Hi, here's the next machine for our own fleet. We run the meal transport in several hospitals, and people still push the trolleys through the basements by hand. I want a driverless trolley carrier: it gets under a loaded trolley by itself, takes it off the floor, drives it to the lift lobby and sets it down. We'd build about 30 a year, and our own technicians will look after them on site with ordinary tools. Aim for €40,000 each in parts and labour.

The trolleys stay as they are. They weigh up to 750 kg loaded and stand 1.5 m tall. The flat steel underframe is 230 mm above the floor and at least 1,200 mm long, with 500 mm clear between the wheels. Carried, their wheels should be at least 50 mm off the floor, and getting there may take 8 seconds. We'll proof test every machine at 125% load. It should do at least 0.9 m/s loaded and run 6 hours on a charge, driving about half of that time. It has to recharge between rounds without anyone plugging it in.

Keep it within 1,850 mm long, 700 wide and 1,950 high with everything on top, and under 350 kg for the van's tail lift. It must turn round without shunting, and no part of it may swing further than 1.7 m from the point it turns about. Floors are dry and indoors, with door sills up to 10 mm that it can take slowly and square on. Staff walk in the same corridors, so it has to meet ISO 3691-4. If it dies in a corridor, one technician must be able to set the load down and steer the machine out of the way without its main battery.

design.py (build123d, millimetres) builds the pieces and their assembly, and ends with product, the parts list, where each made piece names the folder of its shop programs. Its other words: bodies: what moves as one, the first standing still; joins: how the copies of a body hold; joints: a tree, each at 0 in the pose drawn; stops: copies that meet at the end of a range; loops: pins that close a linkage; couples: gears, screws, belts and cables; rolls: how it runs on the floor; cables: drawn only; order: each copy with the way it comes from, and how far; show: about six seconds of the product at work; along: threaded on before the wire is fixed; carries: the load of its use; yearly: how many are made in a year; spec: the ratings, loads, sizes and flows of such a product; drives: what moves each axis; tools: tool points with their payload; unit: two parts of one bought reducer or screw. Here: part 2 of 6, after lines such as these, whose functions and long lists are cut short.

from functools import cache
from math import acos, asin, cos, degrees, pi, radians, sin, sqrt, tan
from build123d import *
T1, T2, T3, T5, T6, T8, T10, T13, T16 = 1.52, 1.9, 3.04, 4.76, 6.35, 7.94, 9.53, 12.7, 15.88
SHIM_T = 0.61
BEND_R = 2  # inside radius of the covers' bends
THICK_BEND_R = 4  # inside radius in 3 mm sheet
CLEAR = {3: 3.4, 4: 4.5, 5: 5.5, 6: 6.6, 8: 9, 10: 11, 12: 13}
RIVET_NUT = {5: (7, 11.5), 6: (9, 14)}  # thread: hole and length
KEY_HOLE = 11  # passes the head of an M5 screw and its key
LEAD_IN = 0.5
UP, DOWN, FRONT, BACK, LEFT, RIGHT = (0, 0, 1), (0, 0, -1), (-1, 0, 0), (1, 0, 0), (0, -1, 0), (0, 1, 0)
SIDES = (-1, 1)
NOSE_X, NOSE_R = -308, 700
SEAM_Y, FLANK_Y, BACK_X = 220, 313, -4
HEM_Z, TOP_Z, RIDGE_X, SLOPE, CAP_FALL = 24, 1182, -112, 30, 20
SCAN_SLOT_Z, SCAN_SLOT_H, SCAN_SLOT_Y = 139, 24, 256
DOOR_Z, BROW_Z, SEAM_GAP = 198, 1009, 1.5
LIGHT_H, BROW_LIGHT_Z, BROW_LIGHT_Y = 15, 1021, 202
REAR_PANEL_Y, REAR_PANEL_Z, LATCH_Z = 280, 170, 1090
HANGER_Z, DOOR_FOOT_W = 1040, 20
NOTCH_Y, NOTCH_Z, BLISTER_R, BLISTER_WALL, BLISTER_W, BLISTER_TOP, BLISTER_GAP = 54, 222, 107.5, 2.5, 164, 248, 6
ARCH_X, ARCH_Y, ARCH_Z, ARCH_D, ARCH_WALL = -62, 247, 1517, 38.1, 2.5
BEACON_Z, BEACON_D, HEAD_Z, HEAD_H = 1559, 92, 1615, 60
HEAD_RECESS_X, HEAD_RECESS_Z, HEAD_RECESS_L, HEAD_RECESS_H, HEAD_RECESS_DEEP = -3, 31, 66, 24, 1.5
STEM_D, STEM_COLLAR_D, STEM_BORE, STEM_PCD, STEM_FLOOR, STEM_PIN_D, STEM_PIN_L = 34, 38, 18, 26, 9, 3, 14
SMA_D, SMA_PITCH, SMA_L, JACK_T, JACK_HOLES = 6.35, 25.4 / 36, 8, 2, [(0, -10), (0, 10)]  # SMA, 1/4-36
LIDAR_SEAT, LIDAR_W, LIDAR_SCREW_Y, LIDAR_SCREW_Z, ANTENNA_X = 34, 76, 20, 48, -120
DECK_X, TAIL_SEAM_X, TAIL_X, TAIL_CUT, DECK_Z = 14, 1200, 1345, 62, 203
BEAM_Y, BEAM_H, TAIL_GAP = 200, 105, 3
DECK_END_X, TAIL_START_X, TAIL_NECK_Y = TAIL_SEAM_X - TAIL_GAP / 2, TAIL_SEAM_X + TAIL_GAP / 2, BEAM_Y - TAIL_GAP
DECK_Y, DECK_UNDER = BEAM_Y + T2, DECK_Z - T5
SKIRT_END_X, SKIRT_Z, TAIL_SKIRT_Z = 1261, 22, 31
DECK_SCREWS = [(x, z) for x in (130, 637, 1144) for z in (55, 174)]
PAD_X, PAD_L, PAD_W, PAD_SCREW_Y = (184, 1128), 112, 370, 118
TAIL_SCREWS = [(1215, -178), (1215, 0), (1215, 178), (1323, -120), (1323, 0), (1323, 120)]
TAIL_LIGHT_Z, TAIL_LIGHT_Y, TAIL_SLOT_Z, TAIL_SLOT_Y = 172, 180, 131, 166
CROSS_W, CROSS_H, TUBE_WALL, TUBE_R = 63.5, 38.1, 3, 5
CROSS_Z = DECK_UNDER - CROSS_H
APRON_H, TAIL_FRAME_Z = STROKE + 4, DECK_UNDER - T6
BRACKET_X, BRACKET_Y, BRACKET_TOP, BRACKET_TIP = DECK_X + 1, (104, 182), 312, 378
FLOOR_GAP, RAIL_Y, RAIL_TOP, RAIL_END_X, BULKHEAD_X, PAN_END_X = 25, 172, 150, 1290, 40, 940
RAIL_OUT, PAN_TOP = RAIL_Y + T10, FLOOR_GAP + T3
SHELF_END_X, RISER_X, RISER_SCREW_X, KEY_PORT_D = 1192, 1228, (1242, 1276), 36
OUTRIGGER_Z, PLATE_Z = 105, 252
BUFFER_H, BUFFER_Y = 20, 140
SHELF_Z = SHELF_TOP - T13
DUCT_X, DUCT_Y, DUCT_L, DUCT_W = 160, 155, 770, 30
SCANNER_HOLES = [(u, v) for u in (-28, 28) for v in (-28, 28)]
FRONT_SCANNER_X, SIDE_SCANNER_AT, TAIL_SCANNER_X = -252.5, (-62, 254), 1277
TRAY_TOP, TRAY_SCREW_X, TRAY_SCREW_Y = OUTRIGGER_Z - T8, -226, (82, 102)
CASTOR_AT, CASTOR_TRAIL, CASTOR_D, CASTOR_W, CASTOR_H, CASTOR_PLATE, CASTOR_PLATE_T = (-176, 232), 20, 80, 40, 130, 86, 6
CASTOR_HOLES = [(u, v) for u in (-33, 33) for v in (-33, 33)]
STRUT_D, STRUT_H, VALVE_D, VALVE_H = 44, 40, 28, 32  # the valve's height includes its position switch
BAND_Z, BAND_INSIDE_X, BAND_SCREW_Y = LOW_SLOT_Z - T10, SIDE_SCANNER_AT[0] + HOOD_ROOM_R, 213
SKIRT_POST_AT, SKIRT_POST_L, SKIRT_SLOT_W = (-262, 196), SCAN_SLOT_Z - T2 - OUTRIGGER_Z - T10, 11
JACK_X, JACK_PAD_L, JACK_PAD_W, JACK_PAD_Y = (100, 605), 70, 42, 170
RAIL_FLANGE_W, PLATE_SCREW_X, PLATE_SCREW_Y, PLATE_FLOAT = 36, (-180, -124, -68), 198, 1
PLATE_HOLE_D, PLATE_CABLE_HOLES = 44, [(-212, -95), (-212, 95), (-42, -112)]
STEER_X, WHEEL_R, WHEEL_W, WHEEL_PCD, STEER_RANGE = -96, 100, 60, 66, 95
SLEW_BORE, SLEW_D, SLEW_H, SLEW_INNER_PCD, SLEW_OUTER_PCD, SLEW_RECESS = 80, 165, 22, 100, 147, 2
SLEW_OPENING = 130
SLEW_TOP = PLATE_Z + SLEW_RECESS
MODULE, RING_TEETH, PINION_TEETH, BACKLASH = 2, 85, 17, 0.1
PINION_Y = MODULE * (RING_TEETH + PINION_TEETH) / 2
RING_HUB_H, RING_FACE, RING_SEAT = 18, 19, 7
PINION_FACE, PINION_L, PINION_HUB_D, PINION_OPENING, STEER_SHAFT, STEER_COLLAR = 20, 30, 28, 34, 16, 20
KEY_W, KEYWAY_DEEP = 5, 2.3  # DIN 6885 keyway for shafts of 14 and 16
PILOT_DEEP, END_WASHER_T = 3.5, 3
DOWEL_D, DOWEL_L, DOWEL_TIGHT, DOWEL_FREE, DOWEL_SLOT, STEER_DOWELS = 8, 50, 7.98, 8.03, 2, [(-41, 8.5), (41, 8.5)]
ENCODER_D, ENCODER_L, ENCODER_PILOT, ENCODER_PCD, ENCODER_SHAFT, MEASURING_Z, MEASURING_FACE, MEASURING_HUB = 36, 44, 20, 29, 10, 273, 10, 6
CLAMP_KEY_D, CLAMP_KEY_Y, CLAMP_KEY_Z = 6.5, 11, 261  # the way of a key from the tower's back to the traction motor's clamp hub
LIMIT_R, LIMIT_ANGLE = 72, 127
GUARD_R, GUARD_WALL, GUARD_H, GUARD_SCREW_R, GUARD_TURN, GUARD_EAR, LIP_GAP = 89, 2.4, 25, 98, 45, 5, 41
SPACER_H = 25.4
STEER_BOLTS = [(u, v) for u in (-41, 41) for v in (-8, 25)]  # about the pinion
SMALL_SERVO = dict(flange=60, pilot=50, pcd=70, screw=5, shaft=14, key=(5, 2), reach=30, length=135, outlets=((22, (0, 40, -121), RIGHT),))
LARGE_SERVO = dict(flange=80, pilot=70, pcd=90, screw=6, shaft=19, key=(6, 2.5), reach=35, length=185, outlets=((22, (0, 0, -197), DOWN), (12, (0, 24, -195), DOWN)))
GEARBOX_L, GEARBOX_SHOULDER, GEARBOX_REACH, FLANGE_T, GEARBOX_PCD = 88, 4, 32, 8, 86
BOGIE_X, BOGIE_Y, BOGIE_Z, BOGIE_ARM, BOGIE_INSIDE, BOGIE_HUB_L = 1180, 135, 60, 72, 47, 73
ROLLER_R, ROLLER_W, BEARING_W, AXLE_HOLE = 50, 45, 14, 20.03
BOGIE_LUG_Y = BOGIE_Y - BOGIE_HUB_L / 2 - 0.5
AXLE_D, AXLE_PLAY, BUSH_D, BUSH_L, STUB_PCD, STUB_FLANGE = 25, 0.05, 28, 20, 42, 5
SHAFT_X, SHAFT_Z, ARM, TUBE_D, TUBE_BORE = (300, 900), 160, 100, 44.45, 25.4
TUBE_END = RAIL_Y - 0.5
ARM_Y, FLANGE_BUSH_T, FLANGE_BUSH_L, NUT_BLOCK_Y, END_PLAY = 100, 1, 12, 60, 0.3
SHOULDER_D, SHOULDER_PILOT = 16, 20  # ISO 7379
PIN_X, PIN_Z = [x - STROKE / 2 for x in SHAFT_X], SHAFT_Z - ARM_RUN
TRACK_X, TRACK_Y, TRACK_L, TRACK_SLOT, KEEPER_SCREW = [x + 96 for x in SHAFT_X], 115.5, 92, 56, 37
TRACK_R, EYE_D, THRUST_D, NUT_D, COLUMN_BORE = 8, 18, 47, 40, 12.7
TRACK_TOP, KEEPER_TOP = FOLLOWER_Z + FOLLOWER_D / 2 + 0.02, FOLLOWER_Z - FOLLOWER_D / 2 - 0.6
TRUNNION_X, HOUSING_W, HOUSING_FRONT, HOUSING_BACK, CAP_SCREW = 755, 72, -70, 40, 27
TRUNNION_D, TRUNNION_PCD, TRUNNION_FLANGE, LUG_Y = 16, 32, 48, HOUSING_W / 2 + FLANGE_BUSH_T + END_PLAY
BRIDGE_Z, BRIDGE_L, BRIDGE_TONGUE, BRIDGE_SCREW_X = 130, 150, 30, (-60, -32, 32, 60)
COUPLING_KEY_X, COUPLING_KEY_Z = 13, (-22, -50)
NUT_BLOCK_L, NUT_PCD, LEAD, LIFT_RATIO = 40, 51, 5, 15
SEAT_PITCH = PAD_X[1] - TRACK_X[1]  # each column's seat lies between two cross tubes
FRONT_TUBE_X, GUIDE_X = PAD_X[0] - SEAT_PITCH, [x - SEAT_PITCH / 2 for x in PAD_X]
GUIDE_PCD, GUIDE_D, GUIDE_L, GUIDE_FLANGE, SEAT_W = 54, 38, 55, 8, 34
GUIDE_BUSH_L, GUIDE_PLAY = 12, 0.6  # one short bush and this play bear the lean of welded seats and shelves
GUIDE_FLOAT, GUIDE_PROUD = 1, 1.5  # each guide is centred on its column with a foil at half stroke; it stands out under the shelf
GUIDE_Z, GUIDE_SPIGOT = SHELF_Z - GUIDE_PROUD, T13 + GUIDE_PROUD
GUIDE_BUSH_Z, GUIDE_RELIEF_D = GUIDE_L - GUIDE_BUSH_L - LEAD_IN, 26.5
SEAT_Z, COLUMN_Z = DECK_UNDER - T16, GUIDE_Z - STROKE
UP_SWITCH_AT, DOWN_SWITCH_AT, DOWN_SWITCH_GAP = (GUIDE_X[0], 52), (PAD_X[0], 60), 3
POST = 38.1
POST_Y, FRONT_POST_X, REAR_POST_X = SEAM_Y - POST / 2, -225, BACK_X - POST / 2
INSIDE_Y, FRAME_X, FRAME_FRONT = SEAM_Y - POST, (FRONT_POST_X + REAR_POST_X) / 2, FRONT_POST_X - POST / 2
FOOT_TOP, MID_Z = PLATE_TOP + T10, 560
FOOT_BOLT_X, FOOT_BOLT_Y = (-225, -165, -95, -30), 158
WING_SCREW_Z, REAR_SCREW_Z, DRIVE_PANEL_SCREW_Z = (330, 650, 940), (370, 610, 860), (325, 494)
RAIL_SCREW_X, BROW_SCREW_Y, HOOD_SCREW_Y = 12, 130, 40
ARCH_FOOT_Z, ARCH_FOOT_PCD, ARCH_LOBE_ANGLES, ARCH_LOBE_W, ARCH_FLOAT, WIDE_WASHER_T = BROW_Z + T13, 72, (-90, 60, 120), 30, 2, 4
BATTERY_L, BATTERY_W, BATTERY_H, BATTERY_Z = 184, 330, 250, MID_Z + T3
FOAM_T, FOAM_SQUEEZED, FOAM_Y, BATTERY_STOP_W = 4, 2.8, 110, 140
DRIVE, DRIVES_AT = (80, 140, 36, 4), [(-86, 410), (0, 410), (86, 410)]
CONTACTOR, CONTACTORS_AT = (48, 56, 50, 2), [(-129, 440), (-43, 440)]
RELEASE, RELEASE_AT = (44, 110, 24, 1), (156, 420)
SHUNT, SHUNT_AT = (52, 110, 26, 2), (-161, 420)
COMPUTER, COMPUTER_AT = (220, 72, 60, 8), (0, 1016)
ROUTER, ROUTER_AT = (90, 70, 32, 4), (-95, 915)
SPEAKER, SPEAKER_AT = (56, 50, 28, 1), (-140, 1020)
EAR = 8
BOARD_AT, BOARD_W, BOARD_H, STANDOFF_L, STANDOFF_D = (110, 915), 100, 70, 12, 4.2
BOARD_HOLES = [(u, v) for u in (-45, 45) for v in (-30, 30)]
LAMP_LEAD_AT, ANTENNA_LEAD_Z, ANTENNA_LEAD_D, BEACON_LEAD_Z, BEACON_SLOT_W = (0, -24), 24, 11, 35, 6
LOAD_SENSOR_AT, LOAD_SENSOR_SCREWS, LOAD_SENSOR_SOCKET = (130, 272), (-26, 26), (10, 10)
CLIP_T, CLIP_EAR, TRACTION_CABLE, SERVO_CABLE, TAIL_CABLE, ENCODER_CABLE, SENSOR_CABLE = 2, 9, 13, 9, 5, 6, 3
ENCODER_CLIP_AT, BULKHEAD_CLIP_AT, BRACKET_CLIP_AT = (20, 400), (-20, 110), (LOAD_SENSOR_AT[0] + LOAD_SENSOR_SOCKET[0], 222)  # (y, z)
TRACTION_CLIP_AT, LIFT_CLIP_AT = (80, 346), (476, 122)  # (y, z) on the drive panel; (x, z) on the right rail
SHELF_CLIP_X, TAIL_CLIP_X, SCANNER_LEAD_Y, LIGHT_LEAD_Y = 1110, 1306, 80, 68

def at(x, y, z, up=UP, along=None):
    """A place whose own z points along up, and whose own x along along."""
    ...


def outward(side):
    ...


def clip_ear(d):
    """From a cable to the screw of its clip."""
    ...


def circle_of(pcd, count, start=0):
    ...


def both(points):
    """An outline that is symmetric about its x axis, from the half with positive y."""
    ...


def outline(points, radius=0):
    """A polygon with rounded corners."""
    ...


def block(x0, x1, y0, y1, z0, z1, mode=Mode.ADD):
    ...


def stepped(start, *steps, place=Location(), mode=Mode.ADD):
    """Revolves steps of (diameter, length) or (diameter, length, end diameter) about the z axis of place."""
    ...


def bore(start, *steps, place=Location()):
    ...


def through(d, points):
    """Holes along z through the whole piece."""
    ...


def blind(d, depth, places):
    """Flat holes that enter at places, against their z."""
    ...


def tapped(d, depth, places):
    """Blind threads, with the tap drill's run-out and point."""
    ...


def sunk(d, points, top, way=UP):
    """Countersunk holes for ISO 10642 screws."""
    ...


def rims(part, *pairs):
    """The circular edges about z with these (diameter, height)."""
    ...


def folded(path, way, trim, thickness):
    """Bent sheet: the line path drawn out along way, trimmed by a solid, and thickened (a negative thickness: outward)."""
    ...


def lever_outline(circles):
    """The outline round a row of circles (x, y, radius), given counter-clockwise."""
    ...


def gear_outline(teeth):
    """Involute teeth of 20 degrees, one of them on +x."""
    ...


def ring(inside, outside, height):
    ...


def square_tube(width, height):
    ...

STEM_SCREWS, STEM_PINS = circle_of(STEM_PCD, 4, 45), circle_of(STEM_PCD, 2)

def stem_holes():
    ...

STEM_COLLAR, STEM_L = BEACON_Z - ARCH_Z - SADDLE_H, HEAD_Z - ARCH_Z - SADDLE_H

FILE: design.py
STEM_ENDS = [at(0, 0, 0, DOWN), at(0, 0, STEM_L)]


@cache
def make_mast_stem():
    """It carries the head on its own end; the beacon only stands round it."""
    point = 0.3 * STEM_PIN_D
    with BuildPart() as stem:
        stepped(0, (STEM_COLLAR_D, STEM_COLLAR), (STEM_D, STEM_L - STEM_COLLAR))
        bore(0, (STEM_BORE, STEM_L))
        chamfer(rims(stem, (STEM_COLLAR_D, 0), (STEM_D, STEM_L)), LEAD_IN)
        tapped(4, 9, [end * Pos(*p) for end in STEM_ENDS for p in STEM_SCREWS])
        for place in (end * Pos(*p) for end in STEM_ENDS for p in STEM_PINS):
            bore(-STEM_PIN_L / 2 - point, (0, point, STEM_PIN_D), (STEM_PIN_D, STEM_PIN_L / 2), place=place)
        with BuildSketch(Plane.XZ):  # the beacon's lead runs down this slot as the ring goes on
            with Locations((0, STEM_L)):
                SlotCenterToCenter(2 * (STEM_L - BEACON_LEAD_Z), BEACON_SLOT_W, rotation=90)
        extrude(amount=-STEM_D, mode=Mode.SUBTRACT)
    return stem.part


@cache
def make_head():
    """Holds the lidar over the beacon; the antenna hangs from its nose."""
    with BuildPart() as head:
        extrude(outline(both([(-135, 16), (-42, 46), (36, 46), (50, 32)]), 3), HEAD_H)
        split(bisect_by=Plane((-42, 0, HEAD_H), z_dir=Vector(UP).rotate(Axis.Y, -10)), keep=Keep.BOTTOM)
        block(-LIDAR_W / 2 - 0.6, LIDAR_W / 2, -LIDAR_W / 2 - 0.3, LIDAR_W / 2 + 0.3, LIDAR_SEAT, HEAD_H, Mode.SUBTRACT)
        bore(STEM_FLOOR, (44, LIDAR_SEAT))
        stem_holes()
        with BuildSketch(*[Plane(at(HEAD_RECESS_X, s * 46, HEAD_RECESS_Z, outward(s))) for s in SIDES]):
            RectangleRounded(HEAD_RECESS_L, HEAD_RECESS_H, 4)
        extrude(amount=-HEAD_RECESS_DEEP, mode=Mode.SUBTRACT)
        blind(CLEAR[4], 13, [at(50, s * LIDAR_SCREW_Y, LIDAR_SCREW_Z, BACK) for s in SIDES])
        blind(ANTENNA_LEAD_D, ANTENNA_LEAD_Z, [at(ANTENNA_X, 0, 0, DOWN)])
        blind(4, 9, [at(ANTENNA_X + u, v, 0, DOWN) for u, v in JACK_HOLES])
        with BuildSketch(Plane.YZ):  # for the antenna's lead
            with Locations((0, ANTENNA_LEAD_Z)):
                RegularPolygon(8, 4)
        extrude(amount=ANTENNA_X - 6, mode=Mode.SUBTRACT)
    return head.part


# ================================================================ deck
def tail_line(inset, start_y=None, start_x=None):
    """The tail's outline at an inset, from a point on its side (start_x) or on its cut corner (start_y)."""
    slide = inset * tan(radians(22.5))
    corners = [(TAIL_X - TAIL_CUT - slide, DECK_Y - inset), (TAIL_X - inset, DECK_Y - TAIL_CUT - slide)]
    if start_x:
        half = [(start_x, DECK_Y - inset), *corners]
    else:
        half = [(TAIL_X - TAIL_CUT + DECK_Y - start_y - inset / sqrt(2), start_y - inset / sqrt(2)), corners[1]]
    return both(half)


def tail_outline(inset):
    """The tail stands on the chassis; the deck's skirts rise past its neck"""
    with BuildSketch() as plan:
        add(outline(tail_line(inset, start_x=SKIRT_END_X), 4))
        add(outline(both([(TAIL_START_X, TAIL_NECK_Y), (SKIRT_END_X + 10, TAIL_NECK_Y)]), 2))
    return plan.sketch


@cache
def make_deck_plate():
    """A lid over the lift, held by the pads' screws."""
    with BuildPart() as plate:
        with BuildSketch():
            add(outline(both([(DECK_X, DECK_Y), (DECK_END_X, DECK_Y)]), 2))
            with Locations((STEER_X, 0)):  # passes the gearbox's blister
                Circle(BLISTER_R + BLISTER_WALL + BLISTER_GAP, mode=Mode.SUBTRACT)
        extrude(amount=T5)
        through(CLEAR[6], PAD_SCREWS)
    return plate.part


PAD_SCREWS = [(x, s * PAD_SCREW_Y) for x in PAD_X for s in SIDES]


@cache
def make_load_pad():
    with BuildPart() as pad:
        with BuildSketch():
            RectangleRounded(PAD_L, PAD_W, 5)
        extrude(amount=T6)
        sunk(6, [(0, s * PAD_SCREW_Y) for s in SIDES], T6)
    return pad.part


@cache
def make_tail_plate():
    with BuildPart() as plate:
        extrude(tail_outline(0), T5)
        sunk(5, TAIL_SCREWS, T5)
    return plate.part


@cache
def make_deck_skirt():
    with BuildPart() as skirt:
        extrude(outline([(DECK_X, SKIRT_Z), (SKIRT_END_X - TAIL_GAP, SKIRT_Z), (SKIRT_END_X - TAIL_GAP, DECK_UNDER), (DECK_X, DECK_UNDER)], 2), T2)
        through(CLEAR[5], DECK_SCREWS)
    return skirt.part


def tail_skirt(side):  # in two halves, with a ground weld on the centre line
    with BuildLine() as plan:
        FilletPolyline(*tail_line(0, start_x=SKIRT_END_X), radius=BEND_R + T2)
    with BuildPart() as trim:
        block(TAIL_SEAM_X, TAIL_X + 10, 0, side * FLANK_Y, TAIL_SKIRT_Z, DECK_UNDER)
        for half, z, height in ((TAIL_LIGHT_Y + 0.2, TAIL_LIGHT_Z - 0.1, LIGHT_H + 0.2), (TAIL_SLOT_Y, TAIL_SLOT_Z, SCAN_SLOT_H)):
            block(TAIL_SEAM_X, TAIL_X + 10, -half, half, z, z + height, Mode.SUBTRACT)
    with BuildPart() as skirt:
        add(folded(plan.line, (0, 0, DECK_Z), trim.part, T2))
    return skirt.part


@cache
def make_left_tail_skirt():
    return tail_skirt(-1)


@cache
def make_right_tail_skirt():
    return tail_skirt(1)


@cache
def make_tail_diffuser():
    with BuildPart() as lens:
        extrude(outline(tail_line(-2, TAIL_LIGHT_Y) + tail_line(8, TAIL_LIGHT_Y)[::-1], 1), LIGHT_H)
    return lens.part


@cache
def make_trolley_stop():
    with BuildPart() as stop:
        extrude(outline([(0, 0), (24, 0), (24, 22), (10, 128), (0, 128)], 2), T13)
    return stop.part


@cache
def make_sensor_bracket():
    """Drawn in (y, z). It stands on the deck, so that the trolley sensor rises with the load."""
    (inner, outer), (y, z) = BRACKET_Y, LOAD_SENSOR_AT
    with BuildPart() as bracket:
        extrude(outline([(inner, DECK_Z), (outer, DECK_Z), (outer, BRACKET_TIP), (outer - 18, BRACKET_TIP), (outer - 26, BRACKET_TOP), (inner, BRACKET_TOP)], 3), T5)
        through(CLEAR[4], [(y, z + dz) for dz in LOAD_SENSOR_SCREWS])
        through(12, [(y + LOAD_SENSOR_SOCKET[0], z + LOAD_SENSOR_SOCKET[1])])
        through(4, [(BRACKET_CLIP_AT[0] + clip_ear(SENSOR_CABLE), BRACKET_CLIP_AT[1])])
    return bracket.part


# ---------------------------------------------------------------- lift frame under the deck
@cache
def make_deck_beam():
    """Drawn in (x, z), with a leg for each lower skirt screw."""
    lower, foot = DECK_UNDER - BEAM_H, SKIRT_Z + 18
    legs = [p for x, _ in DECK_SCREWS[::2] for p in ((x - 30, lower), (x - 14, foot), (x + 14, foot), (x + 30, lower))]
    with BuildPart() as beam:
        extrude(outline([(DECK_X + 2, lower), *legs, (DECK_END_X, lower), (DECK_END_X, DECK_UNDER), (DECK_X + 2, DECK_UNDER)], 4), T6)
        through(5, DECK_SCREWS)
    return beam.part


@cache
def make_deck_apron():
    """Closes the raised deck's end, down to the tail."""
    with BuildPart() as apron:
        with BuildSketch():
            RectangleRounded(2 * (BEAM_Y - T6), APRON_H, 2)
        extrude(amount=T3)
    return apron.part


@cache
def make_deck_cross_tube():
    with BuildPart() as tube:
        extrude(square_tube(CROSS_W, CROSS_H), BEAM_Y - T6, both=True)
    return tube.part


@cache
def make_pad_cross_tube():
    """Two rivet nuts in its top wall take the screws of pad and lid."""
    with BuildPart() as tube:
        extrude(square_tube(CROSS_W, CROSS_H), BEAM_Y - T6, both=True)
        blind(RIVET_NUT[6][0], TUBE_WALL, [at(0, CROSS_H / 2, s * PAD_SCREW_Y, RIGHT) for s in SIDES])
    return tube.part


RISER_SCREWS = [(x, s * (RAIL_Y + T10 / 2)) for s in SIDES for x in RISER_SCREW_X]


@cache
def make_tail_frame():
    """It lies on the rails' ends, so that the tail scanner keeps its height when the deck rises."""
    with BuildPart() as frame:
        extrude(tail_outline(T2), T6)
        with BuildSketch():
            with Locations(*[(1265, s * 110) for s in SIDES]):
                RectangleRounded(64, 96, 12)
        extrude(amount=T6, mode=Mode.SUBTRACT)
        through(5, TAIL_SCREWS)
        through(4, [(TAIL_CLIP_X, LIGHT_LEAD_Y + clip_ear(TAIL_CABLE))])
        sunk(5, [(TAIL_SCANNER_X + u, v) for u, v in SCANNER_HOLES] + RISER_SCREWS, T6)
    return frame.part


@cache
def make_track():
    """The cam follower runs under its lintel."""
    with BuildPart() as track:
        with BuildSketch() as side:
            Rectangle(TRACK_L, CROSS_Z - KEEPER_TOP, align=(Align.CENTER, Align.MIN))
            chamfer(side.vertices().group_by(Axis.Y)[-1], 16)
            RectangleRounded(TRACK_SLOT, 2 * (TRACK_TOP - KEEPER_TOP), TRACK_R, mode=Mode.SUBTRACT)
        extrude(amount=T16)
        tapped(6, 13, [at(s * KEEPER_SCREW, 0, T16 / 2, LEFT) for s in SIDES])
    return track.part


@cache
def make_track_keeper():
    """Closes a track, so that the deck can't lift off its followers."""
    with BuildPart() as keeper:
        with BuildSketch():
            RectangleRounded(TRACK_L + 2, 18, 3)
        extrude(amount=T10)
        through(CLEAR[6], [(s * KEEPER_SCREW, 0) for s in SIDES])
    return keeper.part


@cache
def make_column_seat():
    """A key passes on each side of it, to the screws of the guide below."""
    with BuildPart() as seat:
        with BuildSketch():
            RectangleRounded(SEAT_PITCH - CROSS_W, SEAT_W, 2)
        extrude(amount=T16)
        through(12, [(0, 0)])
    return seat.part


@cache
def make_guide_column():
    length, d = SEAT_Z - COLUMN_Z, AXLE_D - GUIDE_PLAY
    with BuildPart() as column:
        stepped(0, (d, length))
        bore(0, (COLUMN_BORE, length))
        chamfer(rims(column, (d, 0), (d, length)), LEAD_IN)
    return column.part


@cache
def make_stop_plate():
    """Ends the stroke; its flag trips the upper switch."""
    with BuildPart() as plate:
        extrude(lever_outline([(0, 0, 22), (0, UP_SWITCH_AT[1], 12)]), T10)
        through(CLEAR[12], [(0, 0)])
    return plate.part


GUIDE_HOLES = [(x, y) for x, y in circle_of(GUIDE_PCD, 6) if abs(y) > SEAT_W / 2]


@cache
def make_guide_housing():
    """Its ends are the lift's hard stops: the stop plate meets the lower, and the column's seat the upper if the buffers give."""
    with BuildPart() as housing:
        stepped(0, (GUIDE_D, GUIDE_SPIGOT), (68, GUIDE_FLANGE), (GUIDE_D, GUIDE_L - GUIDE_SPIGOT - GUIDE_FLANGE))
        bore(0, (GUIDE_RELIEF_D, GUIDE_BUSH_Z), (BUSH_D, GUIDE_L - GUIDE_BUSH_Z))
        chamfer(rims(housing, (GUIDE_D, 0), (GUIDE_D, GUIDE_L), (GUIDE_RELIEF_D, 0), (BUSH_D, GUIDE_L)), LEAD_IN)
        through(6 + 2 * GUIDE_FLOAT, GUIDE_HOLES)
    return housing.part


# ================================================================ chassis
AXLES = [(x, SHAFT_Z) for x in SHAFT_X] + [(BOGIE_X, BOGIE_Z)]
STUB_HOLES = circle_of(STUB_PCD, 3, 30)
BRIDGE_SCREW_Z = BRIDGE_Z + T16 / 2
RAIL_STEP_X = -100


@cache
def make_chassis_rail():
    """Drawn in (x, z): a gooseneck under the tower, an ear for each cross tube, and a riser for the tail. It has no windows: it shuts the lift in when the skirts rise."""
    nose_z, dip_z = OUTRIGGER_Z + T10, DECK_UNDER - APRON_H - 4
    ears = [p for x in SHAFT_X[::-1] for p in ((x + 55, RAIL_TOP), (x + 28, SHAFT_Z + 30), (x - 28, SHAFT_Z + 30), (x - 55, RAIL_TOP))]
    riser = [(RISER_X, FLOOR_GAP), (RAIL_END_X, BOGIE_Z), (RAIL_END_X, TAIL_FRAME_Z), (RISER_X, TAIL_FRAME_Z), (SHELF_END_X + 14, dip_z), (SHELF_END_X, dip_z), (SHELF_END_X, RAIL_TOP)]
    with BuildPart() as rail:
        with BuildSketch():
            add(outline([(-225, PLATE_Z), (-225, nose_z), (RAIL_STEP_X, nose_z), (RAIL_STEP_X, 70), (-45, FLOOR_GAP), *riser, *ears,
                         (10, RAIL_TOP), (BACK_X - 2, RAIL_TOP + 16), (BACK_X - 2, PLATE_Z)], 5))
            with Locations((TRUNNION_X, BRIDGE_Z)):  # the bridge's tongue lies in this notch
                Rectangle(BRIDGE_TONGUE + 0.4, RAIL_TOP, align=(Align.CENTER, Align.MIN), mode=Mode.SUBTRACT)
        extrude(amount=T10)
        through(KEY_PORT_D, [(x, PIN_Z) for x in PIN_X])  # a key reaches the shoulder screws here
        through(AXLE_D, AXLES)
        through(6, [(x + u, z + v) for x, z in AXLES for u, v in STUB_HOLES])
        through(CLEAR[8], [(TRUNNION_X + u, BRIDGE_SCREW_Z) for u in BRIDGE_SCREW_X])
        through(4, [(LIFT_CLIP_AT[0] + clip_ear(SERVO_CABLE), LIFT_CLIP_AT[1])])
        tapped(5, 12, [at(x, TAIL_FRAME_Z, T10 / 2, RIGHT) for x in RISER_SCREW_X])
    return rail.part


@cache
def make_floor_pan():
    with BuildPart() as pan:
        with BuildSketch():
            add(outline(both([(BULKHEAD_X - 10, RAIL_Y), (PAN_END_X, RAIL_Y)]), 3))
            with Locations((GUIDE_X[0], 22)):
                SlotOverall(110, 54, rotation=90, mode=Mode.SUBTRACT)
            with Locations(*[(TRACK_X[0], s * (TRACK_Y + T16 / 2 - 1)) for s in SIDES]):
                SlotOverall(124, 26, mode=Mode.SUBTRACT)
        extrude(amount=T3)
    return pan.part


@cache
def make_bulkhead():
    with BuildPart() as bulkhead:
        with BuildSketch():
            add(outline([(-RAIL_Y, PAN_TOP), (RAIL_Y, PAN_TOP), (RAIL_Y, SHELF_Z), (-RAIL_Y, SHELF_Z)], 2))
            with Locations(*[(s * 108, 72) for s in SIDES]):
                RectangleRounded(104, 60, 14, mode=Mode.SUBTRACT)
        extrude(amount=T6)
        through(4, [(BULKHEAD_CLIP_AT[0], BULKHEAD_CLIP_AT[1] - clip_ear(SENSOR_CABLE))])
    return bulkhead.part


@cache
def make_cable_duct():
    with BuildLine(Plane.YZ) as section:
        FilletPolyline((-DUCT_W / 2, 20), (-DUCT_W / 2, 0), (DUCT_W / 2, 0), radius=BEND_R + T2)
    with BuildPart() as trim:
        Box(2000, 100, 100)
    with BuildPart() as duct:
        add(folded(section.line, (DUCT_L, 0, 0), trim.part, T2))
    return duct.part


def shelf_holes(guide_x, pad_x):
    through(GUIDE_D + 2 * GUIDE_FLOAT, [(guide_x, 0)])
    through(6, [(guide_x + u, v) for u, v in GUIDE_HOLES] + [(pad_x, s * BUFFER_Y) for s in SIDES])


@cache
def make_front_shelf():
    with BuildPart() as shelf:
        with BuildSketch():
            add(outline(both([(BULKHEAD_X - 8, RAIL_Y), (PAD_X[0] + 28, RAIL_Y)]), 2))
            with Locations(*[(106, s * 116) for s in SIDES]):
                RectangleRounded(90, 68, 14, mode=Mode.SUBTRACT)
        extrude(amount=T13)
        shelf_holes(GUIDE_X[0], PAD_X[0])
        through(12, [UP_SWITCH_AT, DOWN_SWITCH_AT])
    return shelf.part


@cache
def make_rear_shelf():
    with BuildPart() as shelf:
        extrude(outline(both([(GUIDE_X[1] - 38, 40), (PAD_X[1] - 30, 70), (PAD_X[1] - 30, RAIL_Y), (SHELF_END_X, RAIL_Y)]), 6), T13)
        shelf_holes(GUIDE_X[1], PAD_X[1])
        through(4, [(SHELF_CLIP_X, y + s * clip_ear(TAIL_CABLE)) for s, y in zip(SIDES, (LIGHT_LEAD_Y, SCANNER_LEAD_Y))])
    return shelf.part


@cache
def make_outrigger():
    """Carries a side scanner, one end of the front scanner's tray and a post for the skirt. Turned over, it fits the other side."""
    x = SIDE_SCANNER_AT[0]
    notch = [(x - 12, RAIL_OUT), (x - 12, RAIL_OUT + 24), (x + 12, RAIL_OUT + 24), (x + 12, RAIL_OUT)]  # for the scanner's plug
    with BuildPart() as plate:
        extrude(outline([(-244, 68), (-208, 68), (-196, 124), (RAIL_STEP_X - 6, 124), (RAIL_STEP_X - 6, RAIL_OUT), *notch, (-12, RAIL_OUT), (-12, 280), (-26, 300),
                         (-116, 300), (-126, 290), (-126, 186), (-240, 186), (-248, 209), (-272, 209), (-278, 182), (-244, 150)], 4), T10)
        through(6, [(TRAY_SCREW_X, y) for y in TRAY_SCREW_Y])
        through(CLEAR[5], [(x + u, SIDE_SCANNER_AT[1] + v) for u, v in SCANNER_HOLES])
    return plate.part


@cache
def make_skirt_post():
    with BuildPart() as skirt_post:
        stepped(0, (15.875, SKIRT_POST_L))
        chamfer(rims(skirt_post, (15.875, SKIRT_POST_L)), LEAD_IN)
        tapped(5, 13, [Pos(0, 0, SKIRT_POST_L)])
    return skirt_post.part


@cache
def make_band_lug():
    """Takes the rear end of a wing's bumper bar. Turned over, it fits the other side."""
    step, top = BAND_SCREW_Y - 10, BAND_SCREW_Y + 7
    with BuildPart() as lug:
        extrude(outline([(-44, RAIL_OUT), (6, RAIL_OUT), (BACK_X, step), (BAND_INSIDE_X, step), (BAND_INSIDE_X, top), (-24, top), (-44, 198)]), T10)
        tapped(5, 10, [at(BAND_INSIDE_X, BAND_SCREW_Y, T10 / 2, BACK)])
    return lug.part


@cache
def make_jack_pad():
    """It lies under a rail and lower than the skirts, so that a toe jack bears on the chassis."""
    with BuildPart() as pad:
        with BuildSketch():
            RectangleRounded(JACK_PAD_L, JACK_PAD_W, 8)
        extrude(amount=T6)
    return pad.part


@cache
def make_rail_flange():
    """The drive plate is bolted to it. Turned over, it fits the other side."""
    front, rear, edge = PLATE_SCREW_X[0] - 30, PLATE_SCREW_X[-1] + 48, RAIL_OUT + RAIL_FLANGE_W
    with BuildPart() as flange:
        extrude(outline([(front, RAIL_OUT), (rear, RAIL_OUT), (rear, edge), (front, edge)], 2), T16)
        through(10, [(x, PLATE_SCREW_Y) for x in PLATE_SCREW_X])
    return flange.part


@cache
def make_castor_seat():
    """About the castor's swivel, as far out as the wing allows. Turned over, it fits the other side."""
    half, inner = CASTOR_PLATE / 2 + 3, RAIL_OUT - CASTOR_AT[1]
    with BuildPart() as seat:
        extrude(outline([(-half, inner), (half, inner), (half, half), (-half, half)], 4), T16)
        through(8, CASTOR_HOLES)
        through(STRUT_D + 2, [(0, 0)])
    return seat.part


@cache
def make_scanner_tray():
    with BuildPart() as tray:
        extrude(outline(both([(-294, 42), (-242, 114), (-208, 114)]), 5), T5)
        through(CLEAR[6], [(TRAY_SCREW_X, s * y) for s in SIDES for y in TRAY_SCREW_Y])
        through(CLEAR[5], [(FRONT_SCANNER_X + u, v) for u, v in SCANNER_HOLES])
    return tray.part


@cache
def make_levelling_shim():
    span = TRAY_SCREW_Y[1] - TRAY_SCREW_Y[0]
    with BuildPart() as shim:
        with BuildSketch():
            RectangleRounded(26, span + 24, 4)
        extrude(amount=T8)
        through(8, [(0, s * span / 2) for s in SIDES])
    return shim.part

@cache
def make_drive_plate():
    """About the steering axis. It is milled by itself and bolted on the rails. The slewing ring seats in its underside; two dowels set the gears' centres."""
    with BuildPart() as plate:
        extrude(outline(both([(FRAME_FRONT - 4 - STEER_X, SEAM_Y - 1), (BACK_X - STEER_X, SEAM_Y - 1)]), 4), T16)
        bore(0, (SLEW_D + 0.1, SLEW_RECESS), (SLEW_OPENING, T16))
        through(6, circle_of(SLEW_OUTER_PCD, 8, 22.5))
        through(8, [(u, PINION_Y + v) for u, v in STEER_BOLTS])
        through(DOWEL_TIGHT, [(u, PINION_Y + v) for u, v in STEER_DOWELS])
        through(5, circle_of(2 * GUARD_SCREW_R, 4, GUARD_TURN))
        through(10, [(x - STEER_X, s * FOOT_BOLT_Y) for s in SIDES for x in FOOT_BOLT_X])
        through(10 + 2 * PLATE_FLOAT, [(x - STEER_X, s * PLATE_SCREW_Y) for s in SIDES for x in PLATE_SCREW_X])
        through(12, [(0, PINION_Y)])  # clears the head of the pinion's screw
        through(ENCODER_PILOT, [(0, -PINION_Y)])
        through(CLEAR[3], [(u, v - PINION_Y) for u, v in ENCODER_HOLES])
        blind(CLAMP_KEY_D, SLEW_OPENING / 2, [at(BACK_X - STEER_X, CLAMP_KEY_Y, CLAMP_KEY_Z - PLATE_Z, BACK)])
        through(PLATE_HOLE_D, [(x - STEER_X, y) for x, y in PLATE_CABLE_HOLES])
    return plate.part


# ================================================================ steering
ENCODER_HOLES = circle_of(ENCODER_PCD, 3, -90)
RING_HUB_D = 116
RING_KEY_HOLE = at(CLAMP_KEY_Y, -RING_HUB_D / 2, CLAMP_KEY_Z - SLEW_TOP, LEFT)


@cache
def make_ring_gear():
    """z = 0 lies on the slewing ring; the traction motor stands on top."""
    top, motor = RING_HUB_H + RING_FACE, LARGE_SERVO
    with BuildPart() as gear:
        extrude(Plane.XY.offset(RING_HUB_H) * gear_outline(RING_TEETH), RING_FACE, dir=UP)
        stepped(-3, (SLEW_BORE - 0.05, 3), (RING_HUB_D, RING_HUB_H))
        bore(-3, (motor["pilot"], top + 3))
        chamfer(rims(gear, (SLEW_BORE - 0.05, -3), (motor["pilot"], top)), 1)
        with Locations(*[(x, y, top) for x, y in circle_of(SLEW_INNER_PCD, 8, 22.5)]):
            CounterBoreHole(CLEAR[6] / 2, 5.5, RING_SEAT)
        tapped(6, 14, [Pos(x, y, top) for x, y in circle_of(motor["pcd"], 4, 45)])
        through(10, LIMITS)  # for the screws whose heads stop the steering
        blind(CLAMP_KEY_D, RING_HUB_D / 2, [RING_KEY_HOLE])
    return gear.part


LIMITS = [(LIMIT_R * cos(radians(LIMIT_ANGLE)), s * LIMIT_R * sin(radians(LIMIT_ANGLE))) for s in SIDES]


GUARD_SCREWS = circle_of(2 * GUARD_SCREW_R, 4)


@cache
def make_gear_guard():
    """A fence that keeps grease in the teeth, and fingers and cables out. On its diagonal lie the pinion, under the steering plate, and the measuring pinion, under a roof."""
    outer, bay_r = GUARD_R + GUARD_WALL, MODULE * PINION_TEETH / 2 + 5
    with BuildPart() as guard:
        with BuildSketch(Plane.XZ.rotated((0, 0, GUARD_TURN + LIP_GAP))):  # the lip ends before the steering plate
            add(outline([(GUARD_R, GUARD_H), (outer, GUARD_H), (GUARD_R - 5, GUARD_H + 9), (GUARD_R - 7, GUARD_H + 9), (GUARD_R - 7, GUARD_H + 7.5)]))
        revolve(axis=Axis.Z, revolution_arc=360 - 2 * LIP_GAP)
        with BuildSketch():
            for wall, mode in ((GUARD_WALL, Mode.ADD), (0, Mode.SUBTRACT)):
                Circle(GUARD_R + wall, mode=mode)
                SlotCenterToCenter(2 * PINION_Y, 2 * (bay_r + wall), rotation=GUARD_TURN, mode=mode)
        extrude(amount=GUARD_H)
        with BuildSketch(Plane.XY.offset(GUARD_H)):
            with Locations(Rot(0, 0, GUARD_TURN) * Pos(10 - PINION_Y, 0)):
                SlotCenterToCenter(20, 2 * bay_r + GUARD_WALL)
            Circle(GUARD_R + GUARD_WALL / 2, mode=Mode.SUBTRACT)
        extrude(amount=-GUARD_WALL)
        with BuildSketch():
            with PolarLocations(GUARD_R + 1, len(GUARD_SCREWS)):
                Rectangle(GUARD_SCREW_R - GUARD_R + 5, 13, align=(Align.MIN, Align.CENTER))
        extrude(amount=GUARD_EAR)
        through(CLEAR[5], GUARD_SCREWS)
    return guard.part


@cache
def make_pinion():
    """It is keyed on the gearbox's shaft, whose taper roller bearings take the tooth force. Its teeth are hardened, and run in grease."""
    with BuildPart() as pinion:
        extrude(gear_outline(PINION_TEETH), PINION_FACE, dir=UP)
        stepped(0, (PINION_HUB_D, PINION_L))
        bore(0, (STEER_SHAFT, PINION_L))
        chamfer(rims(pinion, (STEER_SHAFT, PINION_L), (PINION_HUB_D, PINION_L)), LEAD_IN)
        block(0, STEER_SHAFT / 2 + KEYWAY_DEEP, -KEY_W / 2, KEY_W / 2, 0, PINION_L, Mode.SUBTRACT)
    return pinion.part


@cache
def make_steering_plate():
    """One dowel stands in a hole and the other in a slot, so that their spacing is free."""
    with BuildPart() as plate:
        extrude(outline([(-53, -32), (53, -32), (53, 37), (-53, 37)], 5), T13)
        bore(0, (PINION_OPENING, T13 - PILOT_DEEP), (SMALL_SERVO["pilot"], PILOT_DEEP))
        through(DOWEL_FREE, STEER_DOWELS[:1])
        with BuildSketch():
            with Locations(STEER_DOWELS[1]):
                SlotCenterToCenter(DOWEL_SLOT, DOWEL_FREE)
        extrude(amount=T13, mode=Mode.SUBTRACT)
        sunk(5, circle_of(SMALL_SERVO["pcd"], 4, 45), 0, DOWN)
        through(CLEAR[8], STEER_BOLTS)
    return plate.part


@cache
def make_steering_spacer():
    with BuildPart() as spacer:
        stepped(0, (17, SPACER_H))
        bore(0, (8.5, SPACER_H))
        chamfer(rims(spacer, (17, 0), (17, SPACER_H)), LEAD_IN)
    return spacer.part


# ================================================================ bogies
ROLLER_AXLE_L = BOGIE_INSIDE + 2 * T6 - 0.5
ROLLER_HOLES = [(s * BOGIE_ARM, ROLLER_R - BOGIE_Z) for s in SIDES]


def flanged_pin(length):
    d = AXLE_D - AXLE_PLAY
    with BuildPart() as pin:
        stepped(-STUB_FLANGE, (56, STUB_FLANGE), (d, length))
        chamfer(rims(pin, (d, length), (56, -STUB_FLANGE)), 1)
        through(CLEAR[6], STUB_HOLES)
    return pin.part


@cache
def make_stub_axle():
    return flanged_pin(RAIL_OUT - TUBE_END + BUSH_L + 2)


@cache
def make_bogie_pin():
    return flanged_pin(RAIL_OUT - BOGIE_LUG_Y + T10 + 1)


@cache
def make_bogie_lug():
    rear, top = SHELF_END_X - BOGIE_X, SHELF_Z - BOGIE_Z
    with BuildPart() as lug:
        with BuildSketch():
            add(outline([(-28, 0), (28, 0), (rear, 44), (rear, top), (-28, top)]))
            Circle(28)
        extrude(amount=T10)
        through(AXLE_D, [(0, 0)])
    return lug.part


@cache
def make_bogie_plate():
    with BuildPart() as plate:
        (x0, y0), (x1, y1) = ROLLER_HOLES
        extrude(lever_outline([(x0, y0, 21), (x1, y1, 21), (0, 0, 28)]), T6, dir=UP)
        through(34.2, [(0, 0)])
        through(AXLE_HOLE, ROLLER_HOLES)
    return plate.part


@cache
def make_bogie_hub():
    end, spigot = BOGIE_HUB_L / 2, (BOGIE_HUB_L - BOGIE_INSIDE) / 2
    with BuildPart() as hub:
        stepped(-end, (34, spigot), (40, BOGIE_INSIDE), (34, spigot))
        bore(-end, (BUSH_D, BOGIE_HUB_L))
        chamfer(rims(hub, (34, -end), (34, end), (BUSH_D, -end), (BUSH_D, end)), LEAD_IN)
    return hub.part


@cache
def make_roller_axle():
    with BuildPart() as axle:
        stepped(-3, (27, 3), (20, ROLLER_AXLE_L))  # seat for two 6204 bearings
        chamfer(rims(axle, (20, ROLLER_AXLE_L), (27, -3)), LEAD_IN)
        tapped(8, 16, [Pos(0, 0, ROLLER_AXLE_L)])
    return axle.part


@cache
def make_roller_spacer():
    return ring(20.5, 26, ROLLER_W - 2 * BEARING_W)


@cache
def make_end_disc():
    return ring(CLEAR[8], 28, T3)


# ================================================================ lift
@cache
def make_cross_tube():
    with BuildPart() as tube:
        stepped(-TUBE_END, (TUBE_D, 2 * TUBE_END))
        bore(-TUBE_END, (BUSH_D, BUSH_L), (TUBE_BORE, 2 * (TUBE_END - BUSH_L)), (BUSH_D, BUSH_L))
        chamfer(rims(tube, *[(d, s * TUBE_END) for d in (TUBE_D, BUSH_D) for s in SIDES]), LEAD_IN)
    return tube.part


def crank(tip_hole):
    with BuildPart() as arm:
        extrude(lever_outline([(0, 0, 31), (ARM, 0, 19)]), T13, dir=UP)
        through(TUBE_D + 0.25, [(0, 0)])
        through(tip_hole, [(ARM, 0)])
    return arm.part


@cache
def make_crank_arm():
    return crank(EYE_D)  # reamed for a KR40 stud or a 16 x 18 bush


@cache
def make_follower_spacer():
    """Brings the nut out onto the stud's thread."""
    return ring(18.5, 32, T8)


@cache
def make_tie_lever():
    return crank(12)  # tapped for an ISO 7379 shoulder screw


@cache
def make_tie_rod():
    span = SHAFT_X[1] - SHAFT_X[0]
    with BuildPart() as rod:
        with BuildSketch():
            with Locations((span / 2, 0)):
                SlotCenterToCenter(span, 34)
        extrude(amount=T13)
        through(EYE_D, [(0, 0), (span, 0)])
    return rod.part


@cache
def make_actuator_bridge():
    """It lies with a tongue in each rail, and is shimmed to the welded chassis."""
    end = RAIL_Y - SHIM_T
    with BuildPart() as bridge:
        with BuildSketch():
            RectangleRounded(BRIDGE_L, 2 * end, 3)
            RectangleRounded(BRIDGE_TONGUE, 2 * RAIL_OUT, 3)
            RectangleRounded(116, 44, 6, mode=Mode.SUBTRACT)  # keys reach the coupling through here
        extrude(amount=T16)
        tapped(8, 14, [at(u, s * end, T16 / 2, outward(s)) for s in SIDES for u in BRIDGE_SCREW_X])
    return bridge.part


def slotted_shim(length, below, above, thickness, slots):
    """It slides down over its screws; slots are (x, width, top)."""
    with BuildPart() as shim:
        with BuildSketch():
            add(outline([(-length / 2, -below), (length / 2, -below), (length / 2, above), (-length / 2, above)], 2))
            for x, width, top in slots:
                with Locations((x, top)):
                    RectangleRounded(width, 2 * (below + top), 2, align=(Align.CENTER, Align.MAX), mode=Mode.SUBTRACT)
        extrude(amount=thickness)
    return shim.part


@cache
def make_bridge_shim():
    return slotted_shim(BRIDGE_L, T16 / 2, T16, SHIM_T, [(0, BRIDGE_TONGUE + 2, T16 / 2 + 1), *[(x, CLEAR[8], CLEAR[8] / 2) for x in BRIDGE_SCREW_X]])


@cache
def make_trunnion_lug():
    top = BRIDGE_Z - PIN_Z
    with BuildPart() as lug:
        with BuildSketch():
            add(outline([(-22, -8), (22, -8), (66, top - 8), (66, top), (-66, top), (-66, top - 8)]))
            Circle(26)
        extrude(amount=T10)
        through(TRUNNION_D, [(0, 0)])
        through(5, TRUNNION_HOLES)
    return lug.part


TRUNNION_HOLES = circle_of(TRUNNION_PCD, 3, 90)


@cache
def make_trunnion_pin():
    d, length = TRUNNION_D - AXLE_PLAY, T10 + END_PLAY + FLANGE_BUSH_L
    with BuildPart() as pin:
        stepped(-STUB_FLANGE, (TRUNNION_FLANGE, STUB_FLANGE), (d, length))
        chamfer(rims(pin, (d, length), (TRUNNION_FLANGE, -STUB_FLANGE)), LEAD_IN)
        sunk(5, TRUNNION_HOLES, -STUB_FLANGE, DOWN)
    return pin.part


@cache
def make_screw_housing():
    """z runs along the ball screw from the trunnions: bearings behind, coupling and gearbox in front."""
    seat = HOUSING_BACK - 2 * BEARING_W
    with BuildPart() as housing:
        with BuildSketch(Plane.XY.offset(HOUSING_FRONT)):
            Rectangle(HOUSING_W, HOUSING_W)
        extrude(amount=HOUSING_BACK - HOUSING_FRONT)
        bore(HOUSING_FRONT, (SMALL_SERVO["pilot"], -seat - HOUSING_FRONT), (41, 2 * seat), (THRUST_D, 2 * BEARING_W))  # seat for two 7204 bearings
        chamfer(rims(housing, (THRUST_D, HOUSING_BACK), (SMALL_SERVO["pilot"], HOUSING_FRONT)), LEAD_IN)
        blind(EYE_D, HOUSING_W / 2, [at(s * HOUSING_W / 2, 0, 0, (s, 0, 0)) for s in SIDES])
        blind(9, HOUSING_W / 2, [at(COUPLING_KEY_X, HOUSING_W / 2, z, RIGHT) for z in COUPLING_KEY_Z])  # a key reaches the coupling's clamp screws here
        tapped(6, 13, [Pos(x, y, HOUSING_BACK) for x, y in CAP_HOLES])
        tapped(5, 13, [at(x, y, HOUSING_FRONT, DOWN) for x, y in circle_of(GEARBOX_PCD, 4, 45)])
    return housing.part


CAP_HOLES = [(a * CAP_SCREW, b * CAP_SCREW) for a in SIDES for b in SIDES]


@cache
def make_bearing_cap():
    with BuildPart() as cap:
        with BuildSketch():
            RectangleRounded(HOUSING_W - 1, HOUSING_W - 1, 5)
        extrude(amount=T5)
        through(39, [(0, 0)])
        through(CLEAR[6], CAP_HOLES)
    return cap.part


@cache
def make_nut_block():
    """The shoulder screws stand in bored pilots, so that their threads carry no bending."""
    with BuildPart() as nut_block:
        Box(2 * NUT_BLOCK_Y, 54, NUT_BLOCK_L)
        through(NUT_D, [(0, 0)])  # DIN 69051 nut, 25 x 5
        chamfer(rims(nut_block, (NUT_D, -NUT_BLOCK_L / 2)), LEAD_IN)
        for s in SIDES:
            bore(0, (12, NUT_BLOCK_Y - SHOULDER_PILOT), (SHOULDER_D, SHOULDER_PILOT - LEAD_IN), (SHOULDER_D, LEAD_IN, SHOULDER_D + 2 * LEAD_IN), place=at(0, 0, 0, (s, 0, 0)))
        tapped(6, 12, [at(x, y, -NUT_BLOCK_L / 2, DOWN) for x, y in circle_of(NUT_PCD, 4, 45)])
    return nut_block.part


# ================================================================ tower frame
def wall_screws(heights):
    """Screws that clamp the tube's +y wall alone; they go in through the opposite one."""
    blind(CLEAR[5], TUBE_WALL, [at(0, POST / 2, z, RIGHT) for z in heights])
    blind(KEY_HOLE, TUBE_WALL, [at(0, -POST / 2, z, LEFT) for z in heights])


def post(top, rivet_nuts):
    """The wing's screws pass right through it. Both x walls have the holes for rivet nuts, so that it serves left and right."""
    with BuildPart() as tube:
        extrude(square_tube(POST, POST), top - FOOT_TOP)
        blind(CLEAR[5], POST, [at(0, POST / 2, z - FOOT_TOP, RIGHT) for z in WING_SCREW_Z])
        for d, z in rivet_nuts:
            blind(RIVET_NUT[d][0], POST, [at(POST / 2, 0, z - FOOT_TOP, BACK)])
    return tube.part


@cache
def make_front_post():
    return post(BROW_Z, [(5, z) for z in DRIVE_PANEL_SCREW_Z])


@cache
def make_rear_post():
    return post(TOP_Z - T2, [(5, z) for z in (*REAR_SCREW_Z, HANGER_Z)] + [(6, LATCH_Z)])


@cache
def make_cross_rail():
    with BuildPart() as tube:
        extrude(square_tube(POST, POST), INSIDE_Y, both=True)
        wall_screws([s * BROW_SCREW_Y for s in SIDES])
        blind(RIVET_NUT[5][0], TUBE_WALL, [at(-POST / 2, 0, s * HOOD_SCREW_Y, FRONT) for s in SIDES])
    return tube.part


@cache
def make_side_rail():
    with BuildPart() as tube:
        extrude(square_tube(POST, POST), (REAR_POST_X - FRONT_POST_X - POST) / 2, both=True)
        blind(RIVET_NUT[5][0], POST, [at(POST / 2, 0, s * RAIL_SCREW_X, BACK) for s in SIDES])
        blind(RIVET_NUT[6][0], TUBE_WALL, [at(0, POST / 2, 0, RIGHT)])
    return tube.part


@cache
def make_frame_foot():
    """About the line of its bolts. Turned over, it fits the other side."""
    with BuildPart() as foot:
        extrude(outline([(FRAME_FRONT - 4, -16), (BACK_X, -16), (BACK_X, SEAM_Y - FOOT_BOLT_Y), (FRAME_FRONT - 4, SEAM_Y - FOOT_BOLT_Y)], 3), T10)
        through(CLEAR[10], [(x, 0) for x in FOOT_BOLT_X])
        through(23, [(x, PLATE_SCREW_Y - FOOT_BOLT_Y) for x in PLATE_SCREW_X])  # clear the drive plate's screws
    return foot.part


ARCH_FOOT_HOLES = [circle_of(ARCH_FOOT_PCD, 1, angle)[0] for angle in ARCH_LOBE_ANGLES]


def arch_lobes():
    """About the arch's leg: a lobe for each screw, clear of the rear post and of the wing's flange as it slides off."""
    with BuildSketch() as plan:
        Circle(ARCH_D / 2 + 10)
        with Locations(*[Rot(0, 0, angle) * Pos(ARCH_FOOT_PCD / 4, 0) for angle in ARCH_LOBE_ANGLES]):
            SlotCenterToCenter(ARCH_FOOT_PCD / 2, ARCH_LOBE_W)
    return plan.sketch


@cache
def make_arch_shelf():
    """The arch's foot is bolted on it. Turned over, it fits the other side."""
    inner = INSIDE_Y + 8 - ARCH_Y
    with BuildPart() as shelf:
        with BuildSketch():
            add(arch_lobes())
            add(outline([(-38, 10), (-38, inner), (ARCH_LOBE_W / 2, inner), (ARCH_LOBE_W / 2, 10)], 3))
        extrude(amount=T13)
        through(30, [(0, 0)])
        through(8, ARCH_FOOT_HOLES)
    return shelf.part


@cache
def make_arch_foot():
    """Both feet lie flat on one jig while the bent legs are welded into them; the wide holes take up the frame's tolerance."""
    with BuildPart() as foot:
        extrude(arch_lobes(), T6)
        through(ARCH_D + 0.25, [(0, 0)])
        through(8 + 2 * ARCH_FLOAT, ARCH_FOOT_HOLES)
    return foot.part


LOCK_POST_L = FRAME_FRONT - NOSE_X - T2 - 0.05


@cache
def make_lock_post():
    with BuildPart() as lock_post:
        stepped(0, (15.875, LOCK_POST_L))
        chamfer(rims(lock_post, (15.875, LOCK_POST_L)), LEAD_IN)
        tapped(6, 15, [Pos(0, 0, LOCK_POST_L)])
    return lock_post.part


@cache
def make_battery_tray():
    lip = FRAME_X + BATTERY_L / 2 + THICK_BEND_R + T3
    with BuildLine(Plane.XZ.offset(-BATTERY_W / 2)) as section:
        FilletPolyline((FRONT_POST_X - 8, 0), (lip, 0), (lip, 28), radius=THICK_BEND_R + T3)
    with BuildPart() as trim:
        Box(1000, 1000, 100)
    with BuildPart() as tray:
        add(folded(section.line, (0, -BATTERY_W, 0), trim.part, T3))
    return tray.part


@cache
def make_battery_strap():
    """A hat of sheet; its feet are screwed to the side rails, and it presses on the battery through two foam pads."""
    top, leg = BATTERY_Z + BATTERY_H + FOAM_SQUEEZED - MID_Z, BATTERY_W / 2 + 3
    with BuildPart() as strap:
        with BuildSketch(Plane.YZ) as section:
            half = [(SEAM_Y - 4, 0), (SEAM_Y - 4, T2), (leg + T2, T2), (leg + T2, top + T2)]
            inner = [(leg, top), (leg, 0)]
            add(outline(half + [(-y, z) for y, z in half[::-1] + inner[::-1]] + inner))
            for corners, radius in (([(leg + T2, T2), (leg, top)], BEND_R), ([(leg, 0), (leg + T2, top + T2)], BEND_R + T2)):
                fillet([v for v in section.vertices() if any(abs(abs(v.X) - y) + abs(v.Y - z) < 1e-3 for y, z in corners)], radius)
        extrude(amount=25, both=True)
        through(CLEAR[6], [(0, s * POST_Y) for s in SIDES])
    return strap.part


@cache
def make_battery_stop():
    """About its screws in the front rail. It reaches back over the rail, and keeps the battery in its tray when the robot brakes."""
    reach, top = FRAME_X - BATTERY_L / 2 - 0.5 - FRAME_FRONT, POST / 2 + 14
    with BuildLine(Plane.XZ.offset(-BATTERY_STOP_W / 2)) as section:
        FilletPolyline((-T3, -13), (-T3, top), (reach, top), radius=THICK_BEND_R + T3)
    with BuildPart() as trim:
        Box(1000, 1000, 100)
    with BuildPart() as stop:
        add(folded(section.line, (0, -BATTERY_STOP_W, 0), trim.part, T3))
        blind(CLEAR[5], T3, [at(0, s * HOOD_SCREW_Y, 0, BACK) for s in SIDES])
    return stop.part


def ears(size, middle):
    """The two screws of a device, above and below its body."""
    return [(middle[0], middle[1] + s * (size[1] / 2 + EAR)) for s in SIDES]


DRIVE_EARS = [p for middle in DRIVES_AT for p in ears(DRIVE, middle)] + ears(RELEASE, RELEASE_AT) + ears(SHUNT, SHUNT_AT)
SWITCHGEAR_EARS = [p for middle in CONTACTORS_AT for p in ears(CONTACTOR, middle)]
CONTROL_FRONT_EARS = ears(ROUTER, ROUTER_AT) + ears(SPEAKER, SPEAKER_AT)
CONTROL_REAR_EARS = ears(COMPUTER, COMPUTER_AT)
STANDOFFS = [(BOARD_AT[0] + u, BOARD_AT[1] + v) for u, v in BOARD_HOLES]


@cache
def make_drive_panel():
    """Drawn in (y, z). It is the drives' heat sink too."""
    low, high, half = DRIVE_PANEL_SCREW_Z[0] - 12, DRIVE_PANEL_SCREW_Z[1] + 12, POST_Y + 12
    with BuildPart() as panel:
        extrude(outline([(-half, low), (half, low), (half, high), (-half, high)], 4), T6)
        through(CLEAR[5], [(s * POST_Y, z) for s in SIDES for z in DRIVE_PANEL_SCREW_Z])
        through(4, DRIVE_EARS + SWITCHGEAR_EARS + [(y - clip_ear(d), z) for d, (y, z) in ((TRACTION_CABLE, TRACTION_CLIP_AT), (ENCODER_CABLE, ENCODER_CLIP_AT))])
        with BuildSketch():  # cables pass over the devices
            with Locations((0, high)):
                RectangleRounded(2 * half - 70, 16, 4)
        extrude(amount=T6, mode=Mode.SUBTRACT)
    return panel.part
